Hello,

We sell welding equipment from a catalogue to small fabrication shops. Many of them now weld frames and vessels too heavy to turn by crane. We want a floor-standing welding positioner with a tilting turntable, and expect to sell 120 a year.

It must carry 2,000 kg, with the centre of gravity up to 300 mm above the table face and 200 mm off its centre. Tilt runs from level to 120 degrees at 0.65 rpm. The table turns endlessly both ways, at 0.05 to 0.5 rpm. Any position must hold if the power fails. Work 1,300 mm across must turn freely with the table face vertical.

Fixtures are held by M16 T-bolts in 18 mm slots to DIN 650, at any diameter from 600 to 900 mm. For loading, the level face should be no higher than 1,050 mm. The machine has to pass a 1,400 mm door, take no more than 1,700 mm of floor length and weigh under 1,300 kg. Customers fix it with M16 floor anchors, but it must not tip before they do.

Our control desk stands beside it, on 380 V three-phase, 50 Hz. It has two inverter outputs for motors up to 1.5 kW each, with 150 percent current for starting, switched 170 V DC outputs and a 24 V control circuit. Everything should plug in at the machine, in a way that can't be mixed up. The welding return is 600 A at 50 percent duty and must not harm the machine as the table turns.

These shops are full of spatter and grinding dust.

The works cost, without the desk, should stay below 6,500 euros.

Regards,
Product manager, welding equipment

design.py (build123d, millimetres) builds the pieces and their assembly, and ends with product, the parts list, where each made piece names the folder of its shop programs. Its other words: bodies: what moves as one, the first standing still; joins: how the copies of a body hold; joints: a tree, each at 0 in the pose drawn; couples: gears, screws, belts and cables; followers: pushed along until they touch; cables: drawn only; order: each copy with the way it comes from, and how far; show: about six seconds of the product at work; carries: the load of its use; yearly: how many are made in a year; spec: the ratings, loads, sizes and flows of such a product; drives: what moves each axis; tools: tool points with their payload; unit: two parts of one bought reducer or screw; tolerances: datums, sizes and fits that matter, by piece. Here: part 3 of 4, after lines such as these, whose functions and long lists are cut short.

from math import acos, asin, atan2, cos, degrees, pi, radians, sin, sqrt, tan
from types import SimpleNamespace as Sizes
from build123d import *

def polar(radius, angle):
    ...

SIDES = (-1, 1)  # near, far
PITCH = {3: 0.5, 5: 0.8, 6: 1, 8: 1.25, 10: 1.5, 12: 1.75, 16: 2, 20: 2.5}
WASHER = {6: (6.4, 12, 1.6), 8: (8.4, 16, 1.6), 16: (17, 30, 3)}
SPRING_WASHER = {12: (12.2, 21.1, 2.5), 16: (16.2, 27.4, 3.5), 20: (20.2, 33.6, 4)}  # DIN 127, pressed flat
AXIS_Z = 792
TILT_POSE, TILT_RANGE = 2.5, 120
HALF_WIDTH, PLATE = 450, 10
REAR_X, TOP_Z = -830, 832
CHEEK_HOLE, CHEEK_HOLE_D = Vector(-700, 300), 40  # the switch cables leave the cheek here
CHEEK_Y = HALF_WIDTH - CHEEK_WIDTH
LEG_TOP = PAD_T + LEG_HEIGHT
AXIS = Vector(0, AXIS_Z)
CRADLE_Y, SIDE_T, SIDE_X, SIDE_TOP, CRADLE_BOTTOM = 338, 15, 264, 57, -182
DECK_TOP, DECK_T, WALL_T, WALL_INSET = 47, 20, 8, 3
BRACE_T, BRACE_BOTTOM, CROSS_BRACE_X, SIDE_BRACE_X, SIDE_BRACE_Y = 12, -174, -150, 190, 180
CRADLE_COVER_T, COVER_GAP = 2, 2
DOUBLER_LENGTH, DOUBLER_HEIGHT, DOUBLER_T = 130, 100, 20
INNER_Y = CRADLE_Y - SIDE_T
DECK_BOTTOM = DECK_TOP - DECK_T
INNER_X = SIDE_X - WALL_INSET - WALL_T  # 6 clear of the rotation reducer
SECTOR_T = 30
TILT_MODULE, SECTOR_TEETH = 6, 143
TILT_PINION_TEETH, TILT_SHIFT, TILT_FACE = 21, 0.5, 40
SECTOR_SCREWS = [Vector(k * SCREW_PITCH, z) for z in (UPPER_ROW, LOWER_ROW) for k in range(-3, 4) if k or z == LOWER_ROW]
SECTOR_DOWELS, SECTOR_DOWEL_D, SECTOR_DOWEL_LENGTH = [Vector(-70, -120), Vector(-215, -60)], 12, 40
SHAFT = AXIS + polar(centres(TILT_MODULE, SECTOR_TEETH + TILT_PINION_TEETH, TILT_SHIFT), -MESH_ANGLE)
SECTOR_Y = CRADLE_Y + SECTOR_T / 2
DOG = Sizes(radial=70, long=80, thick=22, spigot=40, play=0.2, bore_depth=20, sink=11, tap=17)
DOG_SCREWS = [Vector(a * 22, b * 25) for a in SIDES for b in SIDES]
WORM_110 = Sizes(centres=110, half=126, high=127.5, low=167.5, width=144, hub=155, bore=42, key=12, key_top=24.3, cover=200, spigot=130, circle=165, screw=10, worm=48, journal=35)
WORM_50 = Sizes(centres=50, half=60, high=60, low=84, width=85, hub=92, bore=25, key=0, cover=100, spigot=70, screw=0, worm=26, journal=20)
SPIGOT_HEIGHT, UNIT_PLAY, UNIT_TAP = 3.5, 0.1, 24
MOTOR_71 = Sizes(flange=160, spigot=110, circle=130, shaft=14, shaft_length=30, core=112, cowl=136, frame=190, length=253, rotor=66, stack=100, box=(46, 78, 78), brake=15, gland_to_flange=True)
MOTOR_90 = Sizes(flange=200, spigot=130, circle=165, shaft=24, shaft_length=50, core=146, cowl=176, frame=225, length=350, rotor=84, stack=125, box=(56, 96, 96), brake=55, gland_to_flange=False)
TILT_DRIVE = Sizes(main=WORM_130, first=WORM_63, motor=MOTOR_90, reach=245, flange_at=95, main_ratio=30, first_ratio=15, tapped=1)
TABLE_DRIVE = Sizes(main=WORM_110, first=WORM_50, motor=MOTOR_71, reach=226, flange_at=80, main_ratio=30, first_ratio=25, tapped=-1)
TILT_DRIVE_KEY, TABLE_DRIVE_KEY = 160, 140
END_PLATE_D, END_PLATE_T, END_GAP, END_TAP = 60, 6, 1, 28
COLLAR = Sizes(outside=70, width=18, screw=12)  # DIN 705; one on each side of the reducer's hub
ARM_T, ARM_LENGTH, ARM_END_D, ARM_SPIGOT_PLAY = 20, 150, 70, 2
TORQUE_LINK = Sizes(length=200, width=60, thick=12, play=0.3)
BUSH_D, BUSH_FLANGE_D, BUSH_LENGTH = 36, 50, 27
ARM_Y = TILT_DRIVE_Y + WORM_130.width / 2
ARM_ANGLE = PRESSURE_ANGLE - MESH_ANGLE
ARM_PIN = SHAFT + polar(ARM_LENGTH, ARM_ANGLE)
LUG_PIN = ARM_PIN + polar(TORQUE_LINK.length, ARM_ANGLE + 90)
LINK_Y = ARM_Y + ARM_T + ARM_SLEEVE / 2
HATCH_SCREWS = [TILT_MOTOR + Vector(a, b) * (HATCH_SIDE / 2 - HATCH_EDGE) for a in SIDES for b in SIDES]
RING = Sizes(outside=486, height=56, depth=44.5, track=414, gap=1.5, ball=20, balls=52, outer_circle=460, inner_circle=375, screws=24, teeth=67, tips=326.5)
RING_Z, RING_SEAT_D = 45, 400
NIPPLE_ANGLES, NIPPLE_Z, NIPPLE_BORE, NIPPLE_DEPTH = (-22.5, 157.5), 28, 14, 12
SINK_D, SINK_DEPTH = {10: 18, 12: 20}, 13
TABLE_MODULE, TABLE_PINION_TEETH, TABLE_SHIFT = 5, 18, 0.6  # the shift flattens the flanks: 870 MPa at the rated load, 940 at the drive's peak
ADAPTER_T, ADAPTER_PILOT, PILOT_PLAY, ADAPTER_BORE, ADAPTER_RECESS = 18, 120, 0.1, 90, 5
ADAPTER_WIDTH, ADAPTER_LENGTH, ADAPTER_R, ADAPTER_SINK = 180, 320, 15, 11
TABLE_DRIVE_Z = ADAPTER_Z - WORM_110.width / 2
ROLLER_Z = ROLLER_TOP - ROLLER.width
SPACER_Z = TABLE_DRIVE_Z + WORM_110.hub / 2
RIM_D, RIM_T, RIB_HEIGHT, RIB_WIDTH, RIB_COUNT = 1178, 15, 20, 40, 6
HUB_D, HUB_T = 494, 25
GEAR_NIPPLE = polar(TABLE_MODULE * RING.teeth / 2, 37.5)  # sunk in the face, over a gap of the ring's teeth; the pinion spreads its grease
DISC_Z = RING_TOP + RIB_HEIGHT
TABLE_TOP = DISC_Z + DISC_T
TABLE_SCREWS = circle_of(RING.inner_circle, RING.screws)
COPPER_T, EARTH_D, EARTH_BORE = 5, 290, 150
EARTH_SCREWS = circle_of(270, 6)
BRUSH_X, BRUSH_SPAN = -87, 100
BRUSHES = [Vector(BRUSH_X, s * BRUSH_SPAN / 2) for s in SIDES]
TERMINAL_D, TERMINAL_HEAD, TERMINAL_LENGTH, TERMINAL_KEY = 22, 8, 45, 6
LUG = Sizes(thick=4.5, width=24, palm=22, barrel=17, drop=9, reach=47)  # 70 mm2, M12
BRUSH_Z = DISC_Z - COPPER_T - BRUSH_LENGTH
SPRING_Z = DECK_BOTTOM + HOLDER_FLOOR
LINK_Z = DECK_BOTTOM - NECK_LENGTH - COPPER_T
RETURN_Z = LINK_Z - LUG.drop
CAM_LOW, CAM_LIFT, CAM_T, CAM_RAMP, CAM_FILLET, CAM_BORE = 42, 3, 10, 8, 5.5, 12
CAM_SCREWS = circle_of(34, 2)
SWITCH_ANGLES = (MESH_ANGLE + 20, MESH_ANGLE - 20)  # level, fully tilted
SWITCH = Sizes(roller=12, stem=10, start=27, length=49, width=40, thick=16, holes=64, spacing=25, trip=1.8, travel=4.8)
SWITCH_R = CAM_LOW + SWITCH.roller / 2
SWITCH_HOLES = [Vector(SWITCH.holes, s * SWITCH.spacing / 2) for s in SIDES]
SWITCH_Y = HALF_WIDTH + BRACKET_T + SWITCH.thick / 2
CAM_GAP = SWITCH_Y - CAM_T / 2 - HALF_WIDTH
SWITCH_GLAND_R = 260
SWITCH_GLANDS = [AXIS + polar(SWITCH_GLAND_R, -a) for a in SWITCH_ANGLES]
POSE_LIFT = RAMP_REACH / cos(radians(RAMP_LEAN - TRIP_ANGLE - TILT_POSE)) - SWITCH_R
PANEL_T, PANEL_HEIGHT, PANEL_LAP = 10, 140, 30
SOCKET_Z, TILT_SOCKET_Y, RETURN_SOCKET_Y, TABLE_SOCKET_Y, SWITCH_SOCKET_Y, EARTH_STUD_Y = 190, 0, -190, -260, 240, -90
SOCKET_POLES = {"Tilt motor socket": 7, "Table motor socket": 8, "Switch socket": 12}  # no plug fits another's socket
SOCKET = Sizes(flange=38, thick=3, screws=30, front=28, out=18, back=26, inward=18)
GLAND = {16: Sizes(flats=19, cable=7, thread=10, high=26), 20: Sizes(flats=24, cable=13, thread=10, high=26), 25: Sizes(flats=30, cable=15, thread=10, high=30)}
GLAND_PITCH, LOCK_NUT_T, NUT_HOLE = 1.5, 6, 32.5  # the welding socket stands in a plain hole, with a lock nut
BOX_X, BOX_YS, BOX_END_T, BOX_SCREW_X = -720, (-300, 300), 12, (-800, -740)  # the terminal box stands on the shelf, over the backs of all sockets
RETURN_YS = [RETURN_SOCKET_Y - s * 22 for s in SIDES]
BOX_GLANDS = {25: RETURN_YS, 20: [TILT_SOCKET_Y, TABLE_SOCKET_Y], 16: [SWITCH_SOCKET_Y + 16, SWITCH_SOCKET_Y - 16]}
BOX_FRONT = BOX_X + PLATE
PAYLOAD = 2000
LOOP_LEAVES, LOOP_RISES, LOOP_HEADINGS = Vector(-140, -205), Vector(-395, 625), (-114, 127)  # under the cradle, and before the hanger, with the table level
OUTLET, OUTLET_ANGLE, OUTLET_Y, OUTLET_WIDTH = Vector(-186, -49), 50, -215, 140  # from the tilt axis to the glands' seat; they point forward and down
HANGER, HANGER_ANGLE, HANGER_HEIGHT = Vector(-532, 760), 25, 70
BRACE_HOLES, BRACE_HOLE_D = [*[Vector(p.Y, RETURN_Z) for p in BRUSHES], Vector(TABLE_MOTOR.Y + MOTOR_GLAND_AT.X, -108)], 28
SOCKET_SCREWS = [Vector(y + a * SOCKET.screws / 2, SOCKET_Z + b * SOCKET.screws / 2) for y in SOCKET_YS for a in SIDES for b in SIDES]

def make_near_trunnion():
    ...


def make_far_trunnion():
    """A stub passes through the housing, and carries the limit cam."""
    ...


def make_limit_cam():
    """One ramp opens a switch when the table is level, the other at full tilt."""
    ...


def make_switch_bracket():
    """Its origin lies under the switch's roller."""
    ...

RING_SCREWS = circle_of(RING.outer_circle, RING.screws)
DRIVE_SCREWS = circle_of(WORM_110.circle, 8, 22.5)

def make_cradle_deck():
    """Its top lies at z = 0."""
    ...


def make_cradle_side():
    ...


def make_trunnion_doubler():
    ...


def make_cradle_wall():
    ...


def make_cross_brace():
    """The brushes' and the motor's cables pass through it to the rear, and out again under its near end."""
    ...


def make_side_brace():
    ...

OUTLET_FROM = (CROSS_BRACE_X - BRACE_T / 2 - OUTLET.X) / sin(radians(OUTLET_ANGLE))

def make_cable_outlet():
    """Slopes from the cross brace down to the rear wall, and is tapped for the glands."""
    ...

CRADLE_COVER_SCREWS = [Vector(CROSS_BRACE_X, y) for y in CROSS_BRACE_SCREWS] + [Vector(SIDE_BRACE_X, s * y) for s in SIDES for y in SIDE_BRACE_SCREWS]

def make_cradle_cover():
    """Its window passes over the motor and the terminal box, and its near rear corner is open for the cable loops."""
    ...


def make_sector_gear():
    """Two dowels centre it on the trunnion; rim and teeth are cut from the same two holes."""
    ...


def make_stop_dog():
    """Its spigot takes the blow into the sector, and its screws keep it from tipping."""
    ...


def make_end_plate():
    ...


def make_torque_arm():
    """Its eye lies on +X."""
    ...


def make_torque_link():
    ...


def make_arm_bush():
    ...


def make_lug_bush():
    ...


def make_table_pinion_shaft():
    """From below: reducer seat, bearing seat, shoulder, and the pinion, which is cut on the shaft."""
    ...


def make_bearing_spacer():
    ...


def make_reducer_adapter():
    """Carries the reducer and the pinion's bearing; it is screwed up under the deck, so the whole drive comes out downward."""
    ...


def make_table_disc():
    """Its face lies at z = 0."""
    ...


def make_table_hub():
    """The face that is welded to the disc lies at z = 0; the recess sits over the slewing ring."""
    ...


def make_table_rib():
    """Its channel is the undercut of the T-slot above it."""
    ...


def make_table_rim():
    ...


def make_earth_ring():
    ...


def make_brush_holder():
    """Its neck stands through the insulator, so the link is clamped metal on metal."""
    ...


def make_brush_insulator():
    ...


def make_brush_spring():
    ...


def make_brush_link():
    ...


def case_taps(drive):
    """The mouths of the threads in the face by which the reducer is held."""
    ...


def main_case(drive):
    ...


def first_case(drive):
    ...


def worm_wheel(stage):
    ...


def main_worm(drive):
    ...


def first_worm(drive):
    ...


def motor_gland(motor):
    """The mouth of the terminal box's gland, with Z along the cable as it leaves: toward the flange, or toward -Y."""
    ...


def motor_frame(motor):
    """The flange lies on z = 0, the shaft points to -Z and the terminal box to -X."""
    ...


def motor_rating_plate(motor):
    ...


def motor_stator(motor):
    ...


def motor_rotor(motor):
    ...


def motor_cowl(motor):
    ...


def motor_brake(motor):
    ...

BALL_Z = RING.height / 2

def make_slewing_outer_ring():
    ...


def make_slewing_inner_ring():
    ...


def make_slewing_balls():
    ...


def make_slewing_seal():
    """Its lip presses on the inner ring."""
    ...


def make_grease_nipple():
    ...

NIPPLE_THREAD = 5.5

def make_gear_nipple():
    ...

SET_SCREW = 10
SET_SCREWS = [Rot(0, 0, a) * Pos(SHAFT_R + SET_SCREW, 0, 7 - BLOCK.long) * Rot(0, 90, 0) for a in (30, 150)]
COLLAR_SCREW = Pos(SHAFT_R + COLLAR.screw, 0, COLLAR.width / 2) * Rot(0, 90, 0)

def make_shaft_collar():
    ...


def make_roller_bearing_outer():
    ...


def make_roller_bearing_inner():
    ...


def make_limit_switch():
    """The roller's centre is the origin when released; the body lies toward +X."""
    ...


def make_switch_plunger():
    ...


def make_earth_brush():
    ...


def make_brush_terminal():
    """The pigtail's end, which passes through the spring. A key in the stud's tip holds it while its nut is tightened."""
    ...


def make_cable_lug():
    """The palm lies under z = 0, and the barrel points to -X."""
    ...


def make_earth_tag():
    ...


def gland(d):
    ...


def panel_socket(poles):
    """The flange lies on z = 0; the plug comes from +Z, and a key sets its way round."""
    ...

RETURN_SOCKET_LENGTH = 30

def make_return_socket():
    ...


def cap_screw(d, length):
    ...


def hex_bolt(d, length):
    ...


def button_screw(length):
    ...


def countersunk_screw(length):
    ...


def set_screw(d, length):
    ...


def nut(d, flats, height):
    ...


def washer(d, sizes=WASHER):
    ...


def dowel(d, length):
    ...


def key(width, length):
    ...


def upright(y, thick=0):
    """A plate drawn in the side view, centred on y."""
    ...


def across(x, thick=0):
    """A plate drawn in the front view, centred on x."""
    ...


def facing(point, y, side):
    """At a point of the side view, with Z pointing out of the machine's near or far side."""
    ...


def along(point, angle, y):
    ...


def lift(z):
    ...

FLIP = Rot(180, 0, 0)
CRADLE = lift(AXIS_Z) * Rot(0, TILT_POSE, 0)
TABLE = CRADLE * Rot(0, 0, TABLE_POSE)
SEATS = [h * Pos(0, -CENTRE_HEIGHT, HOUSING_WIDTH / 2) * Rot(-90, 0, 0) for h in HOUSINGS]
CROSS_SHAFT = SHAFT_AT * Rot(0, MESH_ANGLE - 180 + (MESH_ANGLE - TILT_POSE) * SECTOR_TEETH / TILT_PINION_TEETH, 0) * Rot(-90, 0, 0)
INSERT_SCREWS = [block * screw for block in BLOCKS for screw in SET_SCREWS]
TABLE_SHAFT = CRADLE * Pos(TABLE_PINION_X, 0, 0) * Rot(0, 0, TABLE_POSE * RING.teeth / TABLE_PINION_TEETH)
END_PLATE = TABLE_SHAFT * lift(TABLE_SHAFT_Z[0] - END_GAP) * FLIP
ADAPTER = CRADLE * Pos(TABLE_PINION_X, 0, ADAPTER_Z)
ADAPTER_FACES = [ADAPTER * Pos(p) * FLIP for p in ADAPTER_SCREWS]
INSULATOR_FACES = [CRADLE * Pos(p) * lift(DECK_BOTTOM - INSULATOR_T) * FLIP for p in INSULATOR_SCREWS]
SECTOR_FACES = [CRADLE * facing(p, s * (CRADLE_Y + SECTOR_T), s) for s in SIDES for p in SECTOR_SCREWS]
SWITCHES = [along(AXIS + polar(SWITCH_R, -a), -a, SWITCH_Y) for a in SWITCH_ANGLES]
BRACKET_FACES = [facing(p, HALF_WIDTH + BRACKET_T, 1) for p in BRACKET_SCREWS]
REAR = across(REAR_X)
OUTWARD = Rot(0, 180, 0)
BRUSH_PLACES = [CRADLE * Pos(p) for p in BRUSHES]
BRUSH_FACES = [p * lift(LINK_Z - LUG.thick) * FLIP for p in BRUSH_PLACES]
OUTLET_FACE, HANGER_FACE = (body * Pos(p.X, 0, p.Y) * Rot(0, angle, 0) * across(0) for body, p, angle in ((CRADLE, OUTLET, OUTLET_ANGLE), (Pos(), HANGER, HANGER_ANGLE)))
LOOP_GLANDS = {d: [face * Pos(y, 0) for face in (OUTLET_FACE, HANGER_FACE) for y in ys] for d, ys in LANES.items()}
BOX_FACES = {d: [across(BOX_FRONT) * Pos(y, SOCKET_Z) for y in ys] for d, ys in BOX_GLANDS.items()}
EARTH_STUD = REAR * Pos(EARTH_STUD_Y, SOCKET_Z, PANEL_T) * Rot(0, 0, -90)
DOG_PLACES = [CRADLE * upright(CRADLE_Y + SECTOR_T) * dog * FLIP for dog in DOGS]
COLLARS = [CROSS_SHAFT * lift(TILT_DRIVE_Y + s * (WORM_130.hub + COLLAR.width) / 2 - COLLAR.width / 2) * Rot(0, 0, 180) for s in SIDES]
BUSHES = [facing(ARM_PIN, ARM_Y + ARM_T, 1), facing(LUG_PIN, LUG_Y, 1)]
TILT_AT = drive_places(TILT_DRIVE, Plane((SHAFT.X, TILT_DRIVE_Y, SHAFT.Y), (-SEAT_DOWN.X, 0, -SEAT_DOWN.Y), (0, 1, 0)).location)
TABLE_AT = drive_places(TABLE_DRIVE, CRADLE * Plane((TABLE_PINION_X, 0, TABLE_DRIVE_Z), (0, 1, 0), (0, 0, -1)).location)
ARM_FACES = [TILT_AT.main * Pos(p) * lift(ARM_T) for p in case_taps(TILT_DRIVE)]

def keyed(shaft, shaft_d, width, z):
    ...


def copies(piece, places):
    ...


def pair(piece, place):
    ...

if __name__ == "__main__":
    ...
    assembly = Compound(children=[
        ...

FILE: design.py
        TILT_AT.motor * motor_brake(MOTOR_90),  # Tilt motor brake-1
        TILT_AT.motor * motor_cowl(MOTOR_90),  # Tilt motor cowl-1
        *copies(make_shaft_collar(), COLLARS),  # Shaft collar
        *copies(set_screw(10, COLLAR.screw), [p * COLLAR_SCREW for p in COLLARS]),  # Collar set screw
        along(SHAFT, ARM_ANGLE, ARM_Y + ARM_T) * make_torque_arm(),  # Torque arm-1
        *copies(cap_screw(12, 40), ARM_FACES),  # Torque arm screw with thread lock
        along((ARM_PIN + LUG_PIN) / 2, ARM_ANGLE + 90, LINK_Y + TORQUE_LINK.thick / 2) * make_torque_link(),  # Torque link-1
        BUSHES[0] * make_arm_bush(),  # Arm bush-1
        BUSHES[1] * make_lug_bush(),  # Lug bush-1
        *copies(washer(20, SPRING_WASHER), [p * lift(BUSH_LENGTH) for p in BUSHES]),  # Torque washer
        *copies(hex_bolt(20, 50), [p * lift(BUSH_LENGTH + SPRING_WASHER[20][2]) for p in BUSHES]),  # Torque bolt
        CRADLE * lift(DECK_TOP) * make_cradle_deck(),  # Cradle deck-1
        *pair(make_cradle_side(), lambda s: CRADLE * upright(s * (CRADLE_Y - SIDE_T / 2), SIDE_T)),  # Cradle side
        *pair(make_trunnion_doubler(), lambda s: CRADLE * upright(s * (INNER_Y - DOUBLER_T / 2), DOUBLER_T)),  # Trunnion doubler
        *pair(make_cradle_wall(), lambda s: CRADLE * lift(CRADLE_BOTTOM) * across(s * (INNER_X + WALL_T / 2), WALL_T)),  # Cradle wall
        CRADLE * lift(BRACE_BOTTOM) * across(CROSS_BRACE_X, BRACE_T) * make_cross_brace(),  # Cross brace-1
        *pair(make_side_brace(), lambda s: CRADLE * Pos(SIDE_BRACE_X, 0, BRACE_BOTTOM) * Rot(0, 0, 90 - 90 * s) * across(0, BRACE_T)),  # Side brace
        CRADLE * along(OUTLET + polar(OUTLET_FROM, 90 - OUTLET_ANGLE), -90 - OUTLET_ANGLE, OUTLET_Y) * make_cable_outlet(),  # Cable outlet-1
        CRADLE * facing(Vector(), -CRADLE_Y, -1) * make_near_trunnion(),  # Near trunnion-1
        CRADLE * facing(Vector(), CRADLE_Y, 1) * Rot(0, 0, 180) * make_far_trunnion(),  # Far trunnion-1
        CRADLE * lift(BRACE_BOTTOM - CRADLE_COVER_T) * make_cradle_cover(),  # Cradle cover-1
        *copies(button_screw(12), [CRADLE * Pos(p) * lift(BRACE_BOTTOM - CRADLE_COVER_T) * FLIP for p in CRADLE_COVER_SCREWS]),  # Cradle cover screw
        *pair(make_sector_gear(), lambda s: CRADLE * upright(s * SECTOR_Y, SECTOR_T)),  # Sector gear
        *copies(dowel(SECTOR_DOWEL_D, SECTOR_DOWEL_LENGTH), [CRADLE * facing(p, s * INNER_Y, s) for s in SIDES for p in SECTOR_DOWELS]),  # Sector dowel
        *copies(washer(12, SPRING_WASHER), SECTOR_FACES),  # Sector washer
        *copies(cap_screw(12, 45), [p * lift(SPRING_WASHER[12][2]) for p in SECTOR_FACES]),  # Sector screw
        *copies(make_stop_dog(), DOG_PLACES),  # Stop dog
        *copies(cap_screw(10, 25), [dog * Pos(p) * lift(DOG.thick - DOG.sink) for dog in DOG_PLACES for p in DOG_SCREWS]),  # Dog screw with thread lock
        CRADLE * upright(HALF_WIDTH + CAM_GAP + CAM_T) * make_limit_cam(),  # Limit cam-1
        *copies(cap_screw(6, 20), [CRADLE * facing(p, HALF_WIDTH + CAM_GAP + CAM_T, 1) for p in CAM_SCREWS]),  # Cam screw with thread lock
        *copies(make_switch_bracket(), [p * lift(SWITCH.thick / 2) for p in SWITCHES]),  # Switch bracket
        *copies(washer(6), BRACKET_FACES),  # Bracket washer
        *copies(cap_screw(6, 20), [p * lift(WASHER[6][2]) for p in BRACKET_FACES]),  # Bracket screw with thread lock
        *copies(make_limit_switch(), SWITCHES),  # Limit switch
        *copies(make_switch_plunger(), [SWITCHES[0] * Pos(POSE_LIFT, 0, 0), SWITCHES[1]]),  # Switch plunger
        *copies(cap_screw(5, 25), [switch * Pos(p) * FLIP * lift(SWITCH.thick / 2) for switch in SWITCHES for p in SWITCH_HOLES]),  # Switch screw
        TABLE_AT.main * main_case(TABLE_DRIVE),  # Table reducer case-1
        TABLE_SHAFT * lift(TABLE_DRIVE_Z) * worm_wheel(WORM_110),  # Table reducer wheel-1

        TABLE_AT.worm * main_worm(TABLE_DRIVE),  # Table reducer worm-1
        TABLE_AT.first * first_case(TABLE_DRIVE),  # Table first stage case-1
        TABLE_AT.first * worm_wheel(WORM_50),  # Table first stage wheel-1
        TABLE_AT.first_worm * first_worm(TABLE_DRIVE),  # Table first stage worm-1
        TABLE_AT.motor * motor_frame(MOTOR_71),  # Table motor frame-1
        TABLE_AT.motor * motor_stator(MOTOR_71),  # Table motor stator-1
        TABLE_AT.motor * motor_rotor(MOTOR_71),  # Table motor rotor-1
        TABLE_AT.motor * motor_brake(MOTOR_71),  # Table motor brake-1
        TABLE_AT.motor * motor_cowl(MOTOR_71),  # Table motor cowl-1
        TABLE_AT.motor * motor_rating_plate(MOTOR_71),  # Table motor plate-1
        ADAPTER * make_reducer_adapter(),  # Reducer adapter-1
        *copies(cap_screw(10, 25), [ADAPTER * Pos(p) * lift(ADAPTER_T - ADAPTER_SINK) for p in DRIVE_SCREWS]),  # Reducer screw with thread lock
        *copies(washer(12, SPRING_WASHER), ADAPTER_FACES),  # Adapter washer
        *copies(cap_screw(12, 35), [p * lift(SPRING_WASHER[12][2]) for p in ADAPTER_FACES]),  # Adapter screw
        TABLE_SHAFT * lift(ROLLER_Z) * make_roller_bearing_outer(),  # Pinion bearing outer ring-1
        TABLE_SHAFT * lift(ROLLER_Z) * make_roller_bearing_inner(),  # Pinion bearing inner ring-1
        TABLE_SHAFT * make_table_pinion_shaft(),  # Table pinion shaft-1
        TABLE_SHAFT * lift(SPACER_Z) * make_bearing_spacer(),  # Bearing spacer-1
        keyed(TABLE_SHAFT, WORM_110.bore, WORM_110.key, TABLE_DRIVE_Z) * key(WORM_110.key, TABLE_DRIVE_KEY),  # Table drive key-1
        END_PLATE * make_end_plate(),  # End plate-1
        END_PLATE * lift(END_PLATE_T) * hex_bolt(12, 30),  # End bolt with thread lock-1
        CRADLE * lift(RING_Z) * make_slewing_outer_ring(),  # Slewing outer ring-1
        TABLE * lift(RING_Z) * make_slewing_inner_ring(),  # Slewing inner ring-1
        CRADLE * lift(RING_Z + BALL_Z) * make_slewing_balls(),  # Slewing balls-1
        CRADLE * lift(RING_Z + RING.depth) * make_slewing_seal(),  # Slewing seal-1
        *copies(make_grease_nipple(), [CRADLE * Rot(0, 0, a) * Pos(RING.outside / 2 - NIPPLE_DEPTH, 0, RING_Z + NIPPLE_Z) * Rot(0, 90, 0) for a in NIPPLE_ANGLES]),  # Grease nipple
        *copies(cap_screw(12, 60), [CRADLE * Pos(p) * lift(RING_Z + RING.depth) for p in RING_SCREWS]),  # Slewing screw
        TABLE * lift(TABLE_TOP) * make_table_disc(),  # Table disc-1
        TABLE * lift(DISC_Z) * FLIP * make_table_hub(),  # Table hub-1
        *copies(make_table_rib(), [TABLE * Rot(0, 0, 360 * k / RIB_COUNT) * Pos(HUB_D / 2, 0, DISC_Z) for k in range(RIB_COUNT)]),  # Table rib
        TABLE * lift(DISC_Z - RIB_HEIGHT / 2) * make_table_rim(),  # Table rim-1
        *copies(cap_screw(12, 45), [TABLE * Pos(p) * lift(TABLE_TOP - SINK_DEPTH) for p in TABLE_SCREWS]),  # Table screw
        TABLE * Pos(GEAR_NIPPLE) * lift(TABLE_TOP - SINK_DEPTH) * make_gear_nipple(),  # Gear nipple-1
        TABLE * lift(DISC_Z) * FLIP * make_earth_ring(),  # Earth ring-1
        *copies(countersunk_screw(12), [TABLE * Pos(p) * lift(DISC_Z - COPPER_T) * FLIP for p in EARTH_SCREWS]),  # Earth ring screw
        CRADLE * lift(DECK_BOTTOM) * make_brush_insulator(),  # Brush insulator-1
        *copies(washer(8), INSULATOR_FACES),  # Insulator washer
        *copies(cap_screw(8, 25), [p * lift(WASHER[8][2]) for p in INSULATOR_FACES]),  # Insulator screw with thread lock
        *copies(make_brush_holder(), [p * lift(DECK_BOTTOM) for p in BRUSH_PLACES]),  # Brush holder
        *copies(make_brush_spring(), [p * lift(SPRING_Z) for p in BRUSH_PLACES]),  # Brush spring
        *copies(make_earth_brush(), [p * lift(BRUSH_Z) for p in BRUSH_PLACES]),  # Earth brush
        *copies(make_brush_terminal(), [p * lift(SPRING_Z) for p in BRUSH_PLACES]),  # Brush terminal
        CRADLE * Pos(BRUSH_X, 0, LINK_Z) * make_brush_link(),  # Brush link-1
        *copies(make_cable_lug(), [p * lift(LINK_Z) for p in BRUSH_PLACES]),  # Return lug
        *copies(washer(12, SPRING_WASHER), BRUSH_FACES),  # Brush lock washer
        *copies(nut(12, 18, 10.8), [p * lift(SPRING_WASHER[12][2]) for p in BRUSH_FACES]),  # Brush nut
        *copies(gland(25), LOOP_GLANDS[25] + BOX_FACES[25]),  # Return gland
        *copies(gland(20), LOOP_GLANDS[20] + BOX_FACES[20]),  # Motor cable gland
        *copies(gland(16), [facing(p, HALF_WIDTH, 1) for p in SWITCH_GLANDS] + BOX_FACES[16]),  # Switch gland
        REAR * Pos(RETURN_SOCKET_Y, SOCKET_Z, PANEL_T) * nut(32, 41, LOCK_NUT_T),  # Lock nut-1
        REAR * Pos(TILT_SOCKET_Y, SOCKET_Z) * OUTWARD * panel_socket(SOCKET_POLES["Tilt motor socket"]),  # Tilt motor socket-1
        REAR * Pos(TABLE_SOCKET_Y, SOCKET_Z) * OUTWARD * panel_socket(SOCKET_POLES["Table motor socket"]),  # Table motor socket-1
        REAR * Pos(SWITCH_SOCKET_Y, SOCKET_Z) * OUTWARD * panel_socket(SOCKET_POLES["Switch socket"]),  # Switch socket-1
        *copies(cap_screw(3, 8), [REAR * Pos(p) * OUTWARD * lift(SOCKET.thick) for p in SOCKET_SCREWS]),  # Socket screw
        REAR * Pos(RETURN_SOCKET_Y, SOCKET_Z) * OUTWARD * make_return_socket(),  # Return socket-1
        EARTH_STUD * make_earth_tag(),  # Earth tag-1
        EARTH_STUD * lift(1) * washer(8),  # Earth washer-1
        EARTH_STUD * lift(1 + WASHER[8][2]) * hex_bolt(8, 12),  # Earth stud-1
    ])


BLUE, RED, BLACK = "#0f7fd0 paint", "#9a1c2c paint", "#2a2a2a paint"
S235, S355, C45, CRMO = "mild steel S235", "structural steel S355", "steel C45", "alloy steel 42CrMo4"
TILT_UNIT = "gearmotor, double worm reducer NMRV 063/130 ratio 450, three-phase induction brake motor 90L4 1.5 kW 380 V 1400 rpm 10.2 N m, brake 16 N m"
TABLE_UNIT = "gearmotor, double worm reducer NMRV 050/110 ratio 750, sealed for all positions, three-phase induction motor 71D4 0.75 kW 380 V 1400 rpm 5.1 N m, flat spring brake 4 N m"
SLEWING_UNIT = "slewing ring bearing 062.20.0414, four-point contact, 486 x 326.5 x 56, internal gear module 5, 67 teeth, induction hardened to 50 HRC"
BLOCK_UNIT = "pillow block bearing UCP309, bore 45, static rating 29.5 kN, with set screws"
PIVOT_UNIT = "spherical plain bearing GE50UK-2RS, 50 x 75 x 35, PTFE lined, sealed"
ROLLER_UNIT = "sealed spherical roller bearing BS2-2211-2RS, 55 x 100 x 31"
BRUSH_UNIT = "copper-graphite earth brush 40 x 45, 300 A, with pigtail and M12 stud with hexagon socket"
SWITCH_UNIT = "roller plunger limit switch D4C, 250 V 5 A, IP67, with lead"


def made(material, finish, *names, **more):
    return {name: {"folder": name.lower().replace(" ", "_"), "material": material, "finish": finish, **more} for name in names}


def bought(name, finish, material, grams, **more):
    return {"bought": name, "finish": finish, "material": material, "grams": grams, **more}


def thread(d, pitch, start, length, male=False):
    return {"male": male, "d": d, "pitch": pitch, "from": list(start), "to": list(Vector(start) + Vector(0, 0, length))}


def gearmotor(axis, unit, drive, grams):
    taps = [thread(drive.main.screw, PITCH[drive.main.screw], p, -drive.tapped * UNIT_TAP) for p in case_taps(drive)]
    parts = [("reducer case", BLUE, "cast iron"), ("reducer wheel", "bronze", "bronze"), ("reducer worm", "steel", "steel"), ("first stage case", BLUE, "aluminium"), ("first stage wheel", "bronze", "bronze"),
             ("first stage worm", "steel", "steel"), ("motor frame", BLUE, "aluminium"), ("motor stator", "copper", "steel"), ("motor rotor", "steel", "steel"), ("motor cowl", BLUE, "steel"), ("motor brake", "zinc steel", "steel")]
    pieces = {f"{axis} {part}": bought(unit, finish, material, weight) for (part, finish, material), weight in zip(parts, grams)}
    pieces[f"{axis} reducer case"]["threads"] = taps
    return pieces


def named(name, count, first=1):
    return [f"{name}-{k}" for k in range(first, first + count)]


def ones(*names):
    return [f"{name}-1" for name in names]


def welds(copy, *others):
    return [[copy, other, "weld"] for other in others]


def point(place, *at):
    return [round(v, 3) for v in (place * Pos(*at or (0, 0, 0))).position]


def way(place, *towards):
    return [round(v, 5) for v in ((place * Pos(*towards or (0, 0, 1))).position - place.position).normalized()]


def hinge(name, on, moves, place):
    return {"name": name, "type": "hinge", "on": on, "moves": moves, "at": point(place), "axis": way(place)}


def put(names, come=None, travel=100, **more):
    step = {"put": [names] if isinstance(names, str) else names, **more}
    return {**step, "from": list(come), "travel": travel} if come else step


def via(body, place, at, heading):
    return [body, point(place, *at), way(place, *heading)]


ABOVE, BELOW, AHEAD, BEHIND = (0, 0, 1), (0, 0, -1), (1, 0, 0), (-1, 0, 0)
CRADLE_UP, CRADLE_DOWN = way(CRADLE), way(CRADLE, 0, 0, -1)
SEAT_WAY = way(SEATS[0])
SIDE_PLATES = ["Near side plate-1", "Far side plate-1"]
CHEEK_PLATES = ["Near cheek plate-1", "Far cheek plate-1"]
TRUNNIONS = ["Near trunnion-1", "Far trunnion-1"]
UNIT_PARTS = ("reducer case", "reducer wheel", "reducer worm", "first stage case", "first stage wheel", "first stage worm", "motor frame", "motor stator", "motor rotor", "motor brake", "motor cowl")
TILT_PARTS = ones(*[f"Tilt {part}" for part in UNIT_PARTS])
TABLE_PARTS = ones(*[f"Table {part}" for part in UNIT_PARTS], "Table motor plate")
SLEWING_PARTS = ones("Slewing outer ring", "Slewing inner ring", "Slewing balls", "Slewing seal") + named("Grease nipple", 2)
ROW = len(SECTOR_SCREWS)


def side_welds(k):
    """MAG fillet and corner welds of one cheek with its leg, and of what joins it to the other."""
    leg = [f"{name}-{k}" for name in ("Leg top strip", "Leg nose", "Leg sole", "Leg end")]
    cheek = [f"Cheek {name} strip-{k}" for name in ("rear", "top", "front")]
    pads = [f"Anchor pad-{k}", f"Anchor pad-{k + 2}", f"Middle pad-{k}"]
    return (welds(SIDE_PLATES[k - 1], *leg, *cheek, *pads, f"Lifting hook-{k}", f"Lifting hook-{k + 2}", f"Housing seat-{k}", "Front plate-1")
            + welds(f"Leg plate-{k}", *leg, *pads, *named("Cross bar", 3), "Drive shelf-1")
            + welds(CHEEK_PLATES[k - 1], *cheek, leg[0], f"Housing seat-{k}", "Front plate-1", "Ledge-1", f"Pedestal stay-{k}")
            + welds(f"Pedestal web-{k}", "Drive shelf-1", "Front plate-1", f"Pedestal stay-{k}", f"Pedestal cap-{k}")
            + welds(f"Pedestal cap-{k}", f"Jack lug-{k}") + welds("Socket panel-1", cheek[0])
            + welds(f"Cradle side-{k}", "Cradle deck-1", *named("Cradle wall", 2), "Cross brace-1", f"Side brace-{k}", f"Trunnion doubler-{k}", TRUNNIONS[k - 1])
            + welds(f"Trunnion doubler-{k}", "Cradle deck-1", TRUNNIONS[k - 1]))


def side_steps(k, s, *inside):
    """One cheek with its leg, welded up on its side plate."""
    inward = (0, -s, 0)
    strips = ("Leg sole", "Leg nose", "Leg end", "Leg top strip", "Cheek rear strip", "Cheek top strip", "Cheek front strip", "Leg plate")
    return [put(SIDE_PLATES[k - 1]), *[put(f"{name}-{k}", inward, 150) for name in strips], *[put(copy, inward, 150) for copy in inside], put(CHEEK_PLATES[k - 1], inward, 150), put(f"Housing seat-{k}", SEAT_WAY),
            put([f"Anchor pad-{k}", f"Anchor pad-{k + 2}", f"Middle pad-{k}"], BELOW, 50), put([f"Lifting hook-{k}", f"Lifting hook-{k + 2}"], (0, s, 0), 60)]


def shaft_end_steps(k, s):
    out = (0, s, 0)
    return [put([f"Pillow block-{k}", f"Pillow block insert-{k}"], out, 150),
            put(f"Tilt pinion key-{k}", way(CROSS_SHAFT, 1, 0, 0), 40), put(f"Tilt pinion-{k}", out),
            *[put(f"Insert set screw-{n}", way(INSERT_SCREWS[n - 1]), 60) for n in (2 * k - 1, 2 * k)]]


def cradle_side_steps(k, s, sector):
    """The bearing is pressed into its housing by its outer ring, then onto the journal by a sleeve on its inner ring; so the housing stays on the cradle under the crane."""
    out, first = (0, s, 0), 1 + (k - 1) * ROW
    return [put(named("Sector dowel", 2, 2 * k - 1), out, 70), put(sector, out, 160), put(named("Sector washer", ROW, first), out, 30), put(named("Sector screw", ROW, first), out, 70),
            {"group": f"housing {k}", "steps": [put(f"Trunnion housing-{k}"), put([f"Trunnion bearing outer ring-{k}", f"Trunnion bearing inner ring-{k}"], (0, -s, 0), 80)]}, put(f"@housing {k}", out)]


def into_box(gland_d, y, socket_y, inward=SOCKET.inward):
    """Through a gland of the terminal box, to the back of a socket."""
    return [["frame", [x, at, SOCKET_Z], BEHIND] for x, at in ((BOX_FRONT + GLAND[gland_d].high, y), (BOX_X - 2, y), (REAR_X + inward, socket_y))]


def switch_cable(k):
    """From a switch into the far cheek, down inside it, and out to the signal socket."""
    ray = along(AXIS, -SWITCH_ANGLES[k], 0)
    end, outside, inside, shift = SWITCH_R + SWITCH.start + SWITCH.length, HALF_WIDTH + GLAND[16].high, HALF_WIDTH - 30, 9 * (1 - 2 * k)
    mouth, hole, y = SWITCH_GLANDS[k], CHEEK_HOLE + Vector(0, shift), BOX_GLANDS[16][1 - k]
    run = (hole - mouth).normalized()
    heading = [run.X, 0, run.Y]
    leave, arrive = mouth + run * 34, hole - run * 33
    return {"d": GLAND[16].cable, "finish": "grey rubber", "through": [
        via("frame", ray, (end, 0, -SWITCH_Y), (1, 0, 0)), via("frame", ray, (SWITCH_GLAND_R - 35, 0, -outside - 35), (1, 0, 0)),
        via("frame", ray, (SWITCH_GLAND_R, 0, -outside), (0, 0, 1)), via("frame", ray, (SWITCH_GLAND_R, 0, 5 - HALF_WIDTH), (0, 0, 1)),
        ["frame", [leave.X, inside - 9, leave.Y], heading], ["frame", [arrive.X, inside + 8, arrive.Y], heading], ["frame", [hole.X, CHEEK_Y, hole.Y], [0, -1, 0]],
        ["frame", [BOX_FRONT + 75 + shift, y + 25, SOCKET_Z + 50 + shift], [0, -0.6, -1]], *into_box(16, y, SWITCH_SOCKET_Y - shift / 2)]}


def behind_outlet(y, back, below=0, rise=0):
    """On the way along the cradle's rear wall, so far behind the outlet and below its glands."""
    return via("cradle", OUTLET_FACE, (y, -below, -PLATE - back), (-1, rise, 0))


def loop_to_box(gland_d, y, socket_y, inward):
    """Out of the cradle, in a loop to the hanger, down beside the tilt reducer and into the terminal box."""
    high, bend = GLAND[gland_d].high, 55
    drop_x = HANGER.X - PLATE * cos(radians(HANGER_ANGLE)) - bend * (1 + sin(radians(HANGER_ANGLE)))
    loop = [via(body, place * along(p, heading, y), (0, 0, 0), AHEAD) for body, place, p, heading in zip(("cradle", "frame"), (CRADLE, Pos()), (LOOP_LEAVES, LOOP_RISES), LOOP_HEADINGS)]
    return [*[via("cradle", OUTLET_FACE, (y, 0, z), ABOVE) for z in (-PLATE, high)], *loop, *[via("frame", HANGER_FACE, (y, 0, z), BELOW) for z in (high, -PLATE)],
            *[["frame", [round(drop_x, 3), y, z], BELOW] for z in (HANGER.Y - bend, SOCKET_Z + bend)], *into_box(gland_d, y, socket_y, inward)]


def return_cable(k):
    """From a brush through the cross brace; the far one runs outside the near one."""
    y, bend, start = RETURN_YS[k], (50, 68)[k], Vector(CROSS_BRACE_X - BRACE_T / 2, BRUSHES[k].Y, RETURN_Z)
    run = [behind_outlet(start.Y - bend, bend)] if k else []
    return {"d": GLAND[25].cable, "finish": "black rubber", "through": [
        via("cradle", BRUSH_PLACES[k], (-LUG.reach, 0, RETURN_Z), BEHIND), via("cradle", CRADLE, start, BEHIND), *run, behind_outlet(y + bend, bend),
        *loop_to_box(25, y, RETURN_SOCKET_Y + 8 - 16 * k, RETURN_SOCKET_LENGTH)]}


TILT_RATIO = SECTOR_TEETH / TILT_PINION_TEETH
TABLE_RATIO = RING.teeth / TABLE_PINION_TEETH
TILT_TORQUE, TABLE_TORQUE = 10000, 3925  # N m, with the payload 300 above the face and 200 off its centre; the tilt's 9480 is rounded up
EARTH_TAG = via("frame", EARTH_STUD, (24, 0, 3), (-1, 0, 0))

product = {
    "name": "Two-axis welding positioner, 2 tonnes",
    "yearly": 120,
    "pieces": {  # on painted pieces the bores, seats, teeth and earthing faces are masked and stay bare
        **made(S235, BLUE, "Near side plate", "Far side plate", "Near cheek plate", "Far cheek plate", "Leg plate", "Cheek rear strip", "Cheek top strip", "Cheek front strip", "Leg top strip", "Leg nose", "Leg sole", "Leg end",
               "Front plate", "Ledge", "Cross bar", "Drive shelf", "Anchor pad", "Middle pad", "Lifting hook", "Housing seat", "Pedestal web", "Pedestal stay", "Pedestal cap", "Torque lug", "Stop block",
               "Jack lug", "Cable hanger", "Socket panel", "Terminal box front", "Terminal box end", "Housing cap", "Cradle deck", "Cradle side", "Trunnion doubler", "Cradle wall", "Cross brace", "Side brace", "Cable outlet"),
        **made("steel DC01", BLUE, "Rear cover", "Top cover", "Cradle cover", "Hatch cover", "Terminal box lid"),
        **made(S355, BLUE, "Trunnion housing", "Torque arm", "Torque link", "Near trunnion", "Far trunnion"),
        **made(CRMO, RED, "Sector gear"),
        **made(CRMO, "steel", "Cross shaft", "Tilt pinion", "Table pinion shaft"),
        **made(C45, "steel", "Bearing spacer", "Stop dog", "Arm bush", "Lug bush"),
        **made(S355, "blackened steel", "Reducer adapter"),
        **made("galvanised steel DX51D", "zinc steel", "Block shim"),
        **made(S235, "zinc steel", "End plate", "Limit cam", "Switch bracket"),
        **made(S235, BLACK, "Table disc", "Table rim", inside=RED),  # the disc is black on its edge only: red underneath, and bare on its face
        **made(S235, RED, "Table hub", "Table rib"),
        **made("copper", "copper", "Earth ring", "Brush link"),
        **made("brass C360", "brass", "Brush holder"),
        **made("phenolic laminate", "#7a4a22 plastic", "Brush insulator"),
        **made("spring steel", "steel", "Brush spring"),
        **gearmotor("Tilt", TILT_UNIT, TILT_DRIVE, (32500, 11500, 4500, 3700, 1700, 700, 4500, 8500, 5500, 800, 3400)),
        **gearmotor("Table", TABLE_UNIT, TABLE_DRIVE, (24000, 8000, 3200, 2100, 1000, 400, 2200, 4200, 2800, 350, 700)),
        "Table motor plate": bought(TABLE_UNIT, "aluminium", "aluminium", 2),
        "Slewing outer ring": bought(SLEWING_UNIT, "steel", "steel", 14500),
        "Slewing inner ring": bought(SLEWING_UNIT, "steel", "steel", 14500, threads=[thread(12, PITCH[12], p + Vector(0, 0, RING.height), -UNIT_TAP) for p in TABLE_SCREWS]),
        "Slewing balls": bought(SLEWING_UNIT, "chrome", "steel", 1800),
        "Slewing seal": bought(SLEWING_UNIT, "black rubber", "rubber NBR", 60),
        "Grease nipple": bought(SLEWING_UNIT, "brass", "brass", 2),
        "Gear nipple": bought("grease nipple DIN 71412 A M6", "zinc steel", "steel", 3, threads=[thread(6, PITCH[6], (0, 0, 0), -NIPPLE_THREAD, True)]),
        "Trunnion bearing outer ring": bought(PIVOT_UNIT, "steel", "steel", 270),
        "Trunnion bearing inner ring": bought(PIVOT_UNIT, "chrome", "steel", 290),
        "Pillow block": bought(BLOCK_UNIT, "#2f6a4a paint", "cast iron", 3900),
        "Pillow block insert": bought(BLOCK_UNIT, "steel", "steel", 1000, threads=[{"male": False, "d": 10, "pitch": PITCH[10], "from": point(p), "to": point(p, 0, 0, -SET_SCREW)} for p in SET_SCREWS]),
        "Insert set screw": {"bought": "ISO4026 M10x10"},
        "Shaft collar": bought("shaft collar DIN 705 A 45", "zinc steel", "steel", 310, threads=[{"male": False, "d": 10, "pitch": PITCH[10], "from": point(COLLAR_SCREW), "to": point(COLLAR_SCREW, 0, 0, -COLLAR.screw)}]),
        "Collar set screw": {"bought": "ISO4026 M10x12"},
        "Pinion bearing outer ring": bought(ROLLER_UNIT, "steel", "steel", 400),
        "Pinion bearing inner ring": bought(ROLLER_UNIT, "steel", "steel", 600),
        "Limit switch": bought(SWITCH_UNIT, "grey paint", "zinc", 130),
        "Switch plunger": bought(SWITCH_UNIT, "steel", "stainless steel", 20),
        "Earth brush": bought(BRUSH_UNIT, "#8a5a3c paint", "copper graphite", 285),
        "Brush terminal": bought(BRUSH_UNIT, "copper", "copper", 70, threads=[thread(12, PITCH[12], (0, 0, 0), -TERMINAL_LENGTH, True)]),
        "Return lug": bought("cable lug 70 mm2 M12", "tin", "copper", 45),
        "Earth tag": bought("ring terminal 6 mm2 M8", "tin", "copper", 3),
        "Return gland": bought("cable gland M25x1.5", "black plastic", "PA6", 20, threads=[thread(25, GLAND_PITCH, (0, 0, 0), -GLAND[25].thread, True)]),
        "Motor cable gland": bought("cable gland M20x1.5", "black plastic", "PA6", 12, threads=[thread(20, GLAND_PITCH, (0, 0, 0), -GLAND[20].thread, True)]),
        "Switch gland": bought("cable gland M16x1.5", "black plastic", "PA6", 8, threads=[thread(16, GLAND_PITCH, (0, 0, 0), -GLAND[16].thread, True)]),
        "Lock nut": bought("gland lock nut M32x1.5", "nickel", "brass", 25, threads=[thread(32, GLAND_PITCH, (0, 0, 0), LOCK_NUT_T)]),
        **{name: bought(f"keyed flange connector WS28, {poles} poles, 500 V {25 if poles < 12 else 10} A", "zinc", "zinc", 55) for name, poles in SOCKET_POLES.items()},
        "Return socket": bought("insulated welding panel socket for cable to 150 mm2, 630 A", "black plastic", "brass", 240, threads=[thread(32, GLAND_PITCH, (0, 0, 0), -RETURN_SOCKET_LENGTH, True)]),
        "Tilt pinion key": bought("parallel key DIN 6885 A 12x8x56", "steel", "steel", 40),
        "Tilt drive key": bought("parallel key DIN 6885 A 14x9x160", "steel", "steel", 155),
        "Table drive key": bought("parallel key DIN 6885 A 12x8x140", "steel", "steel", 103),
        "Rear cover screw": {"bought": "ISO7380 M6x10"},
        "Top cover screw": {"bought": "ISO7380 M6x10"},
        "Cradle cover screw": {"bought": "ISO7380 M6x12"},
        "Hatch screw": {"bought": "ISO7380 M6x10"},
        "Box lid screw": {"bought": "ISO7380 M6x12"},
        "Housing dowel": {"bought": "ISO2338 16x32"},
        "Housing washer": bought("lock washer DIN 127 B M16", "zinc steel", "steel", 9),
        "Housing screw": {"bought": "ISO4762 M16x40", "finish": "blackened steel"},
        "End bolt with thread lock": {"bought": "ISO4017 M12x30"},
        "Pillow block washer": {"bought": "ISO7089 M16"},
        "Pillow block bolt": {"bought": "ISO4017 M16x55"},
        "Jack screw": {"bought": "ISO4017 M12x50"},
        "Jack lock nut": {"bought": "ISO4032 M12"},
        "Torque arm screw with thread lock": {"bought": "ISO4762 M12x40"},
        "Torque bolt": {"bought": "ISO4017 M20x50"},
        "Torque washer": bought("lock washer DIN 127 B M20", "zinc steel", "steel", 15),
        "Dog screw with thread lock": {"bought": "ISO4762 M10x25"},
        "Sector dowel": {"bought": "ISO2338 12x40", "finish": RED},
        "Sector washer": bought("lock washer DIN 127 B M12", RED, "steel", 4),
        "Sector screw": {"bought": "ISO4762 M12x45", "finish": RED},
        "Cam screw with thread lock": {"bought": "ISO4762 M6x20"},
        "Bracket washer": {"bought": "ISO7089 M6"},
        "Bracket screw with thread lock": {"bought": "ISO4762 M6x20"},
        "Switch screw": {"bought": "ISO4762 M5x25"},
        "Reducer screw with thread lock": {"bought": "ISO4762 M10x25"},
        "Adapter washer": bought("lock washer DIN 127 B M12", "zinc steel", "steel", 4),
        "Adapter screw": {"bought": "ISO4762 M12x35"},
        "Slewing screw": {"bought": "ISO4762 M12x60", "finish": "blackened steel"},
        "Table screw": {"bought": "ISO4762 M12x45", "finish": "blackened steel"},
        "Earth ring screw": {"bought": "ISO10642 M5x12"},
        "Brush lock washer": bought("lock washer DIN 127 B M12", "zinc steel", "steel", 4),
        "Brush nut": {"bought": "ISO4032 M12", "finish": "brass", "material": "brass"},
        "Insulator washer": {"bought": "ISO7089 M8"},
        "Insulator screw with thread lock": {"bought": "ISO4762 M8x25"},
        "Socket screw": {"bought": "ISO4762 M3x8"},
        "Earth washer": {"bought": "ISO7089 M8"},
        "Earth stud": {"bought": "ISO4017 M8x12"},
    },
    "bodies": {
        "frame": SIDE_PLATES,
        "cradle": [*ones("Cradle deck", "Cross brace", "Cradle cover", "Limit cam", "Table reducer case", "Table first stage case", "Table motor frame", "Table motor stator", "Table motor brake", "Table motor cowl", "Table motor plate", "Reducer adapter",
                         "Pinion bearing outer ring", "Slewing outer ring", "Slewing balls", "Slewing seal", "Brush insulator", "Brush link", "Cable outlet", "Motor cable gland"), *TRUNNIONS,
                   *[copy for name in ("Cradle side", "Trunnion doubler", "Cradle wall", "Side brace", "Sector gear", "Stop dog", "Return lug", "Return gland", "Trunnion bearing inner ring", "Cam screw with thread lock", "Grease nipple", "Brush holder", "Brush spring", "Earth brush", "Brush terminal", "Brush lock washer", "Brush nut") for copy in named(name, 2)],
                   *named("Cradle cover screw", len(CRADLE_COVER_SCREWS)), *named("Sector dowel", 4), *named("Sector washer", 2 * ROW), *named("Sector screw", 2 * ROW), *named("Reducer screw with thread lock", 8), *named("Dog screw with thread lock", 8),
                   *named("Slewing screw", RING.screws), *[copy for name in ("Adapter washer", "Adapter screw", "Insulator washer", "Insulator screw with thread lock") for copy in named(name, 4)]],
        "table": [*ones("Table disc", "Table hub", "Table rim", "Slewing inner ring", "Earth ring", "Gear nipple"), *named("Table rib", RIB_COUNT), *named("Table screw", RING.screws), *named("Earth ring screw", len(EARTH_SCREWS))],
        "cross shaft": [*ones("Cross shaft", "Tilt drive key", "Tilt reducer wheel"), *named("Insert set screw", 4), *[copy for name in ("Tilt pinion", "Tilt pinion key", "Pillow block insert", "Shaft collar", "Collar set screw") for copy in named(name, 2)]],
        "tilt worm": ones("Tilt reducer worm", "Tilt first stage wheel"),
        "tilt rotor": ones("Tilt motor rotor", "Tilt first stage worm"),
        "table pinion": ones("Table pinion shaft", "Bearing spacer", "Table drive key", "Table reducer wheel", "Pinion bearing inner ring", "End plate", "End bolt with thread lock"),
        "table worm": ones("Table reducer worm", "Table first stage wheel"),
        "table rotor": ones("Table motor rotor", "Table first stage worm"),
        "level plunger": ["Switch plunger-1"],
        "tilted plunger": ["Switch plunger-2"],
    },
    "joins": [
        *side_welds(1), *side_welds(2),
        *welds("Drive shelf-1", *named("Cross bar", 2, 2), "Torque lug-1", "Socket panel-1"),
        *welds("Front plate-1", "Ledge-1", "Torque lug-1"), *welds("Stop block-1", "Far side plate-1", "Far cheek plate-1"), *welds("Near cheek plate-1", "Cable hanger-1"),
        *welds("Cable outlet-1", "Cradle wall-1", "Cross brace-1"),
        *welds("Terminal box front-1", "Drive shelf-1", *named("Terminal box end", 2)), *welds("Socket panel-1", *named("Terminal box end", 2)),
        *welds("Cradle deck-1", *named("Cradle wall", 2), "Cross brace-1", *named("Side brace", 2)),
        *welds("Table disc-1", "Table hub-1", "Table rim-1", *named("Table rib", RIB_COUNT)),
        *[[f"Trunnion bearing outer ring-{k}", f"Trunnion housing-{k}", "press"] for k in (1, 2)],
        *[[f"Trunnion bearing inner ring-{k}", TRUNNIONS[k - 1], "press"] for k in (1, 2)],
        ["Housing cap-1", "Trunnion housing-1", "press"],
        *[[f"Housing dowel-{k}", f"Housing seat-{k}", "press"] for k in (1, 2)],
        *[[f"Sector dowel-{k}", f"Cradle side-{(k + 1) // 2}", "press"] for k in range(1, 5)],
        *[[f"Tilt pinion-{k}", "Cross shaft-1", "press"] for k in (1, 2)],
        ["Pinion bearing inner ring-1", "Table pinion shaft-1", "press"],
    ],
    "joints": [
        # The range ends where the limit switches open; the dogs meet the stop block 2 degrees beyond each end
        {"name": "tilt", "type": "hinge", "on": "frame", "moves": "cradle", "at": [0, 0, AXIS_Z], "axis": [0, 1, 0], "range": [-TILT_POSE, TILT_RANGE - TILT_POSE]},
        hinge("rotation", "cradle", "table", CRADLE * lift(RING_Z + BALL_Z)),
        hinge("cross shaft", "frame", "cross shaft", CROSS_SHAFT),
        hinge("tilt worm", "frame", "tilt worm", TILT_AT.worm),
        hinge("tilt rotor", "frame", "tilt rotor", TILT_AT.motor),
        hinge("table pinion", "cradle", "table pinion", TABLE_SHAFT),
        hinge("table worm", "cradle", "table worm", TABLE_AT.worm),
        hinge("table rotor", "cradle", "table rotor", TABLE_AT.motor),
        {"name": "level switch", "type": "slide", "on": "frame", "moves": "level plunger", "at": point(SWITCHES[0]), "axis": way(SWITCHES[0], 1, 0, 0), "range": [-POSE_LIFT, SWITCH.travel - POSE_LIFT]},
        {"name": "tilted switch", "type": "slide", "on": "frame", "moves": "tilted plunger", "at": point(SWITCHES[1]), "axis": way(SWITCHES[1], 1, 0, 0), "range": [0, SWITCH.travel]},
    ],
    "couples": [
        *[{"follows": "cross shaft", "drive": "tilt", "ratio": -TILT_RATIO, "between": [f"Tilt pinion-{k}", f"Sector gear-{k}"]} for k in (1, 2)],
        {"follows": "tilt worm", "drive": "cross shaft", "ratio": TILT_DRIVE.main_ratio, "between": ["Tilt reducer worm-1", "Tilt reducer wheel-1"], "unit": True},
        {"follows": "tilt rotor", "drive": "tilt worm", "ratio": TILT_DRIVE.first_ratio, "between": ["Tilt first stage worm-1", "Tilt first stage wheel-1"], "unit": True},
        {"follows": "table pinion", "drive": "rotation", "ratio": TABLE_RATIO, "between": ["Table pinion shaft-1", "Slewing inner ring-1"]},
        {"follows": "table worm", "drive": "table pinion", "ratio": TABLE_DRIVE.main_ratio, "between": ["Table reducer worm-1", "Table reducer wheel-1"], "unit": True},
        {"follows": "table rotor", "drive": "table worm", "ratio": TABLE_DRIVE.first_ratio, "between": ["Table first stage worm-1", "Table first stage wheel-1"], "unit": True},
    ],
    "followers": [
        {"joint": "level switch", "between": ["Switch plunger-1", "Limit cam-1"], "toward": -1},
        {"joint": "tilted switch", "between": ["Switch plunger-2", "Limit cam-1"], "toward": -1},
    ],
    "drives": [
        # Each motor has a vector inverter. The worms pass less of the motor's torque the slower they run, so its trip follows the set speed, and is taught in the load test to stand for "peak" at each.
        # Tilt: they pass 0.28 at rest and 0.52 at full speed (71 Hz), and it trips at 14.4 and 7.8 N m; the inverter's 150 % would start 12700 N m.
        # Rotation: they pass 0.23 at rest, 0.35 at 0.05 rpm, 0.38 at 0.1, 0.42 at 0.2 and 0.48 at 0.5 rpm, and it trips at 7.3, 4.8, 4.4, 4 and 3.5 N m; the rated job with the ring's friction takes 90 % of that.
        {"joint": "tilt", "by": ["Tilt motor stator-1", "Tilt motor rotor-1"], "rated": TILT_TORQUE, "peak": 12000, "speed": 3.9, "brake": True},
        {"joint": "rotation", "by": ["Table motor stator-1", "Table motor rotor-1"], "rated": 4200, "peak": 4600, "speed": 3, "brake": True},  # rated: 25 kN on the ring's teeth; peak: the reducer's 1265 N m through the pinion
    ],
    "tools": [{"on": "Table disc-1", "at": point(CRADLE, 0, 0, TABLE_TOP), "payload_kg": PAYLOAD}],  # the work's centre of gravity may lie 300 above this point and 200 beside it
    "carries": [{"on": ["Table disc-1"], "newtons": round(9.81 * PAYLOAD)}],

    # The control desk stands apart, on 380 V three-phase, fused at 10 A. Its stop button drops the main contactor, which cuts both drives and applies both brakes.
    # The tilt runs only while its button is held, as the sectors are open. The desk, its pendant and the leads to the sockets are left out
    # 0 to 380 V, 3.7 A (5.6 A in starting): 1.5 kW inverter with motor protection and torque limit -> socket 1 -> screened 7 x 1.5 mm2 cable -> tilt motor; two of its cores take 170 V DC, 0.2 A from a relay and rectifier to the brake.
    # 0 to 380 V, 2.1 A (3.2 A in starting): 0.75 kW inverter, likewise -> socket 2 -> screened 7 x 1.5 mm2 cable, in a slack loop -> rotation motor; two of its cores take 170 V DC, 0.1 A to its brake.
    # 24 V, 0.5 A: control transformer -> socket 3 -> a 4 x 0.75 mm2 lead to each limit switch, which takes away its own direction's run signal and so applies the brake.
    # Welding return, 600 A at 50 % duty (424 A rms): table -> earth ring, on bare metal -> brushes and pigtails -> terminals and holders -> link -> two 70 mm2 welding cables, each good for 300 A lasting, in slack loops -> welding socket.
    # Protective earth: 2.5 mm2 from each motor socket to the frame's stud, and a core in each motor cable; that of the rotation motor also earths the cradle.
    "cables": [
        {"d": GLAND[20].cable, "finish": "black rubber", "through": [
            via("frame", TILT_AT.motor * motor_gland(MOTOR_90), (0, 0, 0), ABOVE), ["frame", [REAR_X + 38, 105, 400], BELOW], ["frame", [BOX_FRONT + 20, 35, LEG_TOP + PANEL_HEIGHT + 40], [1, -0.3, -0.2]],
            ["frame", [BOX_FRONT + 90, TILT_SOCKET_Y, SOCKET_Z + 60], BELOW], *into_box(20, TILT_SOCKET_Y, TILT_SOCKET_Y)]},
        {"d": GLAND[20].cable, "finish": "black rubber", "through": [
            via("cradle", TABLE_AT.motor * motor_gland(MOTOR_71), (0, 0, 0), ABOVE), *[via("cradle", CRADLE, (x, BRACE_HOLES[2].X, BRACE_HOLES[2].Y), BEHIND) for x in (-115, CROSS_BRACE_X - BRACE_T / 2)],
            via("cradle", CRADLE, (-225, 65, -95), (-0.1, -1, 0.3)), behind_outlet(RETURN_YS[0], 42, 26), behind_outlet(TABLE_SOCKET_Y + 39, 42, 16, 0.4), *loop_to_box(20, TABLE_SOCKET_Y, TABLE_SOCKET_Y, SOCKET.inward)]},
        return_cable(0), return_cable(1), switch_cable(0), switch_cable(1),
        *[{"d": 3.5, "finish": "#9acd32 plastic", "through": [
            ["frame", [REAR_X + SOCKET.inward, y, SOCKET_Z - 9], AHEAD], ["frame", [REAR_X + SOCKET.inward + 16, y, SOCKET_Z - 25], BELOW],
            *[["frame", [x, at, SOCKET_Z - 42], [0, s, 0]] for x, at in ((REAR_X + SOCKET.inward + 14, y + 18 * s), (REAR_X + PANEL_T + 4, EARTH_STUD_Y - 18 * s))], EARTH_TAG]} for y, s in zip((TILT_SOCKET_Y, TABLE_SOCKET_Y), SIDES)],
        *[{"d": 8, "finish": "copper", "through": [via("cradle", place, (0, 0, BRUSH_Z), BELOW), via("cradle", place, (0, 0, SPRING_Z + TERMINAL_HEAD), BELOW)]} for place in BRUSH_PLACES],
    ],
    "order": [  # after their last weld the table and the cradle's deck are routed, the base and the cradle's sides only drilled from jigs, and all are painted; the cables are laid before the covers go on
        {"group": "near side", "steps": [*side_steps(1, -1), put("Cable hanger-1", (0, 1, 0), 50)]},
        {"group": "far side", "steps": side_steps(2, 1, "Stop block-1")},
        put("@near side"),
        put(named("Cross bar", 3), (0, 1, 0), 200), put("Drive shelf-1", (0, 1, 0), 200), put("Front plate-1", (0, 1, 0), 1000), put("Ledge-1", (0, 1, 0), 1000),
        put("@far side", (0, 1, 0), 200),
        put(named("Pedestal web", 2), path=[[-80, 0, 0], [0, 0, 160], [-600, 0, 0]]), put(named("Pedestal stay", 2), ABOVE, 800), put(named("Pedestal cap", 2), path=[[0, 0, 20], [-600, 0, 0]]),
        put(named("Jack lug", 2), BEHIND, 450), put("Torque lug-1", path=[[-100, 0, 20], [-500, 0, 0]]), put("Socket panel-1", BEHIND),
        put(named("Terminal box end", 2), ABOVE, 800), put("Terminal box front-1", ABOVE, 800),
        put(named("Housing dowel", 2), SEAT_WAY, 40),
        put(ones(*SOCKET_POLES), BEHIND, 50), put(named("Socket screw", 12), BEHIND, 30), put("Return socket-1", BEHIND, 60), put("Lock nut-1", AHEAD, 40),
        put("Earth tag-1", AHEAD, 20), put("Earth washer-1", AHEAD, 20), put("Earth stud-1", AHEAD, 30),
        put([*named("Return gland", 2, 3), "Motor cable gland-2"], way(HANGER_FACE), 40),
        put([*named("Return gland", 2, 5), *named("Motor cable gland", 2, 3), *named("Switch gland", 2, 3)], AHEAD, 40), put(named("Switch gland", 2), (0, 1, 0), 40),
        {"group": "tilt drive", "steps": [
            put("Cross shaft-1"), put("Tilt drive key-1", way(CROSS_SHAFT, 1, 0, 0), 40), put(TILT_PARTS, (0, -1, 0), 800),
            *[put(f"Shaft collar-{k}", (0, s, 0), 400) for k, s in enumerate(SIDES, 1)], put(named("Collar set screw", 2), way(COLLARS[0] * COLLAR_SCREW), 30),
            put("Torque arm-1", (0, 1, 0), 400), put(named("Torque arm screw with thread lock", 8), (0, 1, 0), 50),
            *shaft_end_steps(1, -1), *shaft_end_steps(2, 1)]},
        put(named("Block shim", 2), path=[[0, 0, 170], [1100, 0, 0]]),
        put("@tilt drive", path=[[-12, 0, 12], [0, 0, 92], [-750, 0, 0]]),
        *[put(named(name, 4), path=[[0, 0, 170], [1100, 0, 0]]) for name in ("Pillow block washer", "Pillow block bolt")],
        *[step for k in (1, 2) for step in ({"group": f"jack {k}", "steps": [put(f"Jack screw-{k}"), put(f"Jack lock nut-{k}", AHEAD, 60)]}, put(f"@jack {k}", BEHIND, 60))],
        # The link holds the reducer from turning, and does not hinder the setting of the meshes
        *[put(names, path=[[0, 70, 0], [0, 0, 40], [-600, 0, 0]]) for names in ("Torque link-1", ones("Arm bush", "Lug bush"), named("Torque washer", 2), named("Torque bolt", 2))],
        {"group": "table drive", "steps": [
            put("Table pinion shaft-1"), put(ones("Pinion bearing outer ring", "Pinion bearing inner ring"), CRADLE_DOWN, 200), put("Bearing spacer-1", CRADLE_DOWN, 200),
            put("Table drive key-1", way(TABLE_SHAFT, 1, 0, 0), 40), put("Reducer adapter-1", CRADLE_DOWN, 200), put(TABLE_PARTS, CRADLE_DOWN, 200), put(named("Reducer screw with thread lock", 8), CRADLE_UP, 50),
            put("End plate-1", CRADLE_DOWN, 30), put("End bolt with thread lock-1", CRADLE_DOWN, 50)]},
        {"group": "brush gear", "steps": [
            put("Brush insulator-1"), put(named("Brush holder", 2), CRADLE_UP, 30), put(named("Brush spring", 2), CRADLE_UP, 90), put(named("Brush terminal", 2), CRADLE_UP, 130), put(named("Earth brush", 2), CRADLE_UP, 60),
            put("Brush link-1", CRADLE_DOWN, 40), put(named("Return lug", 2), CRADLE_DOWN, 40), put(named("Brush lock washer", 2), CRADLE_DOWN, 40), put(named("Brush nut", 2), CRADLE_DOWN, 60)]},
        {"group": "far sector", "steps": [put("Sector gear-2"), put(named("Stop dog", 2), (0, 1, 0), 40), put(named("Dog screw with thread lock", 8), (0, 1, 0), 40)]},
        *[{"group": f"cradle side {k}", "steps": [put(f"Cradle side-{k}"), put(TRUNNIONS[k - 1], (0, s, 0), 50), put(f"Trunnion doubler-{k}", (0, -s, 0), 40)]} for k, s in enumerate(SIDES, 1)],
        {"group": "cradle", "steps": [
            put("Cradle deck-1"), put(["Cross brace-1", *named("Side brace", 2)], CRADLE_DOWN), put(named("Cradle wall", 2), CRADLE_DOWN), put("Cable outlet-1", CRADLE_DOWN, 200),
            put("@cradle side 1", (0, -1, 0)), put("@cradle side 2", (0, 1, 0)),
            put(SLEWING_PARTS, CRADLE_UP), put(named("Slewing screw", RING.screws), CRADLE_UP, 80),
            put("@table drive", CRADLE_DOWN, 320), put(named("Adapter washer", 4), CRADLE_DOWN, 220), put(named("Adapter screw", 4), CRADLE_DOWN, 240),
            put("@brush gear", CRADLE_DOWN, 320), put(named("Insulator washer", 4), CRADLE_DOWN, 220), put(named("Insulator screw with thread lock", 4), CRADLE_DOWN, 240),
            put([*named("Return gland", 2), "Motor cable gland-1"], way(OUTLET_FACE), 200), put("Cradle cover-1", CRADLE_DOWN, 260), put(named("Cradle cover screw", len(CRADLE_COVER_SCREWS)), CRADLE_DOWN, 30),
            *cradle_side_steps(1, -1, "Sector gear-1"), *cradle_side_steps(2, 1, "@far sector"), put("Housing cap-1", (0, -1, 0), 30)]},
        put("@cradle", path=[[round(40 * v, 3) for v in SEAT_WAY], [0, 0, 700]]),
        put(named("Housing washer", 8), SEAT_WAY, 30), put(named("Housing screw", 8), SEAT_WAY, 60),
        # Shims and jack screws now set both meshes, from the open rear
        put("Hatch cover-1", (0, 1, 0), 30), put(named("Hatch screw", len(HATCH_SCREWS)), (0, 1, 0), 30),
        put("Limit cam-1", (0, 1, 0), 30), put(named("Cam screw with thread lock", 2), (0, 1, 0), 30),
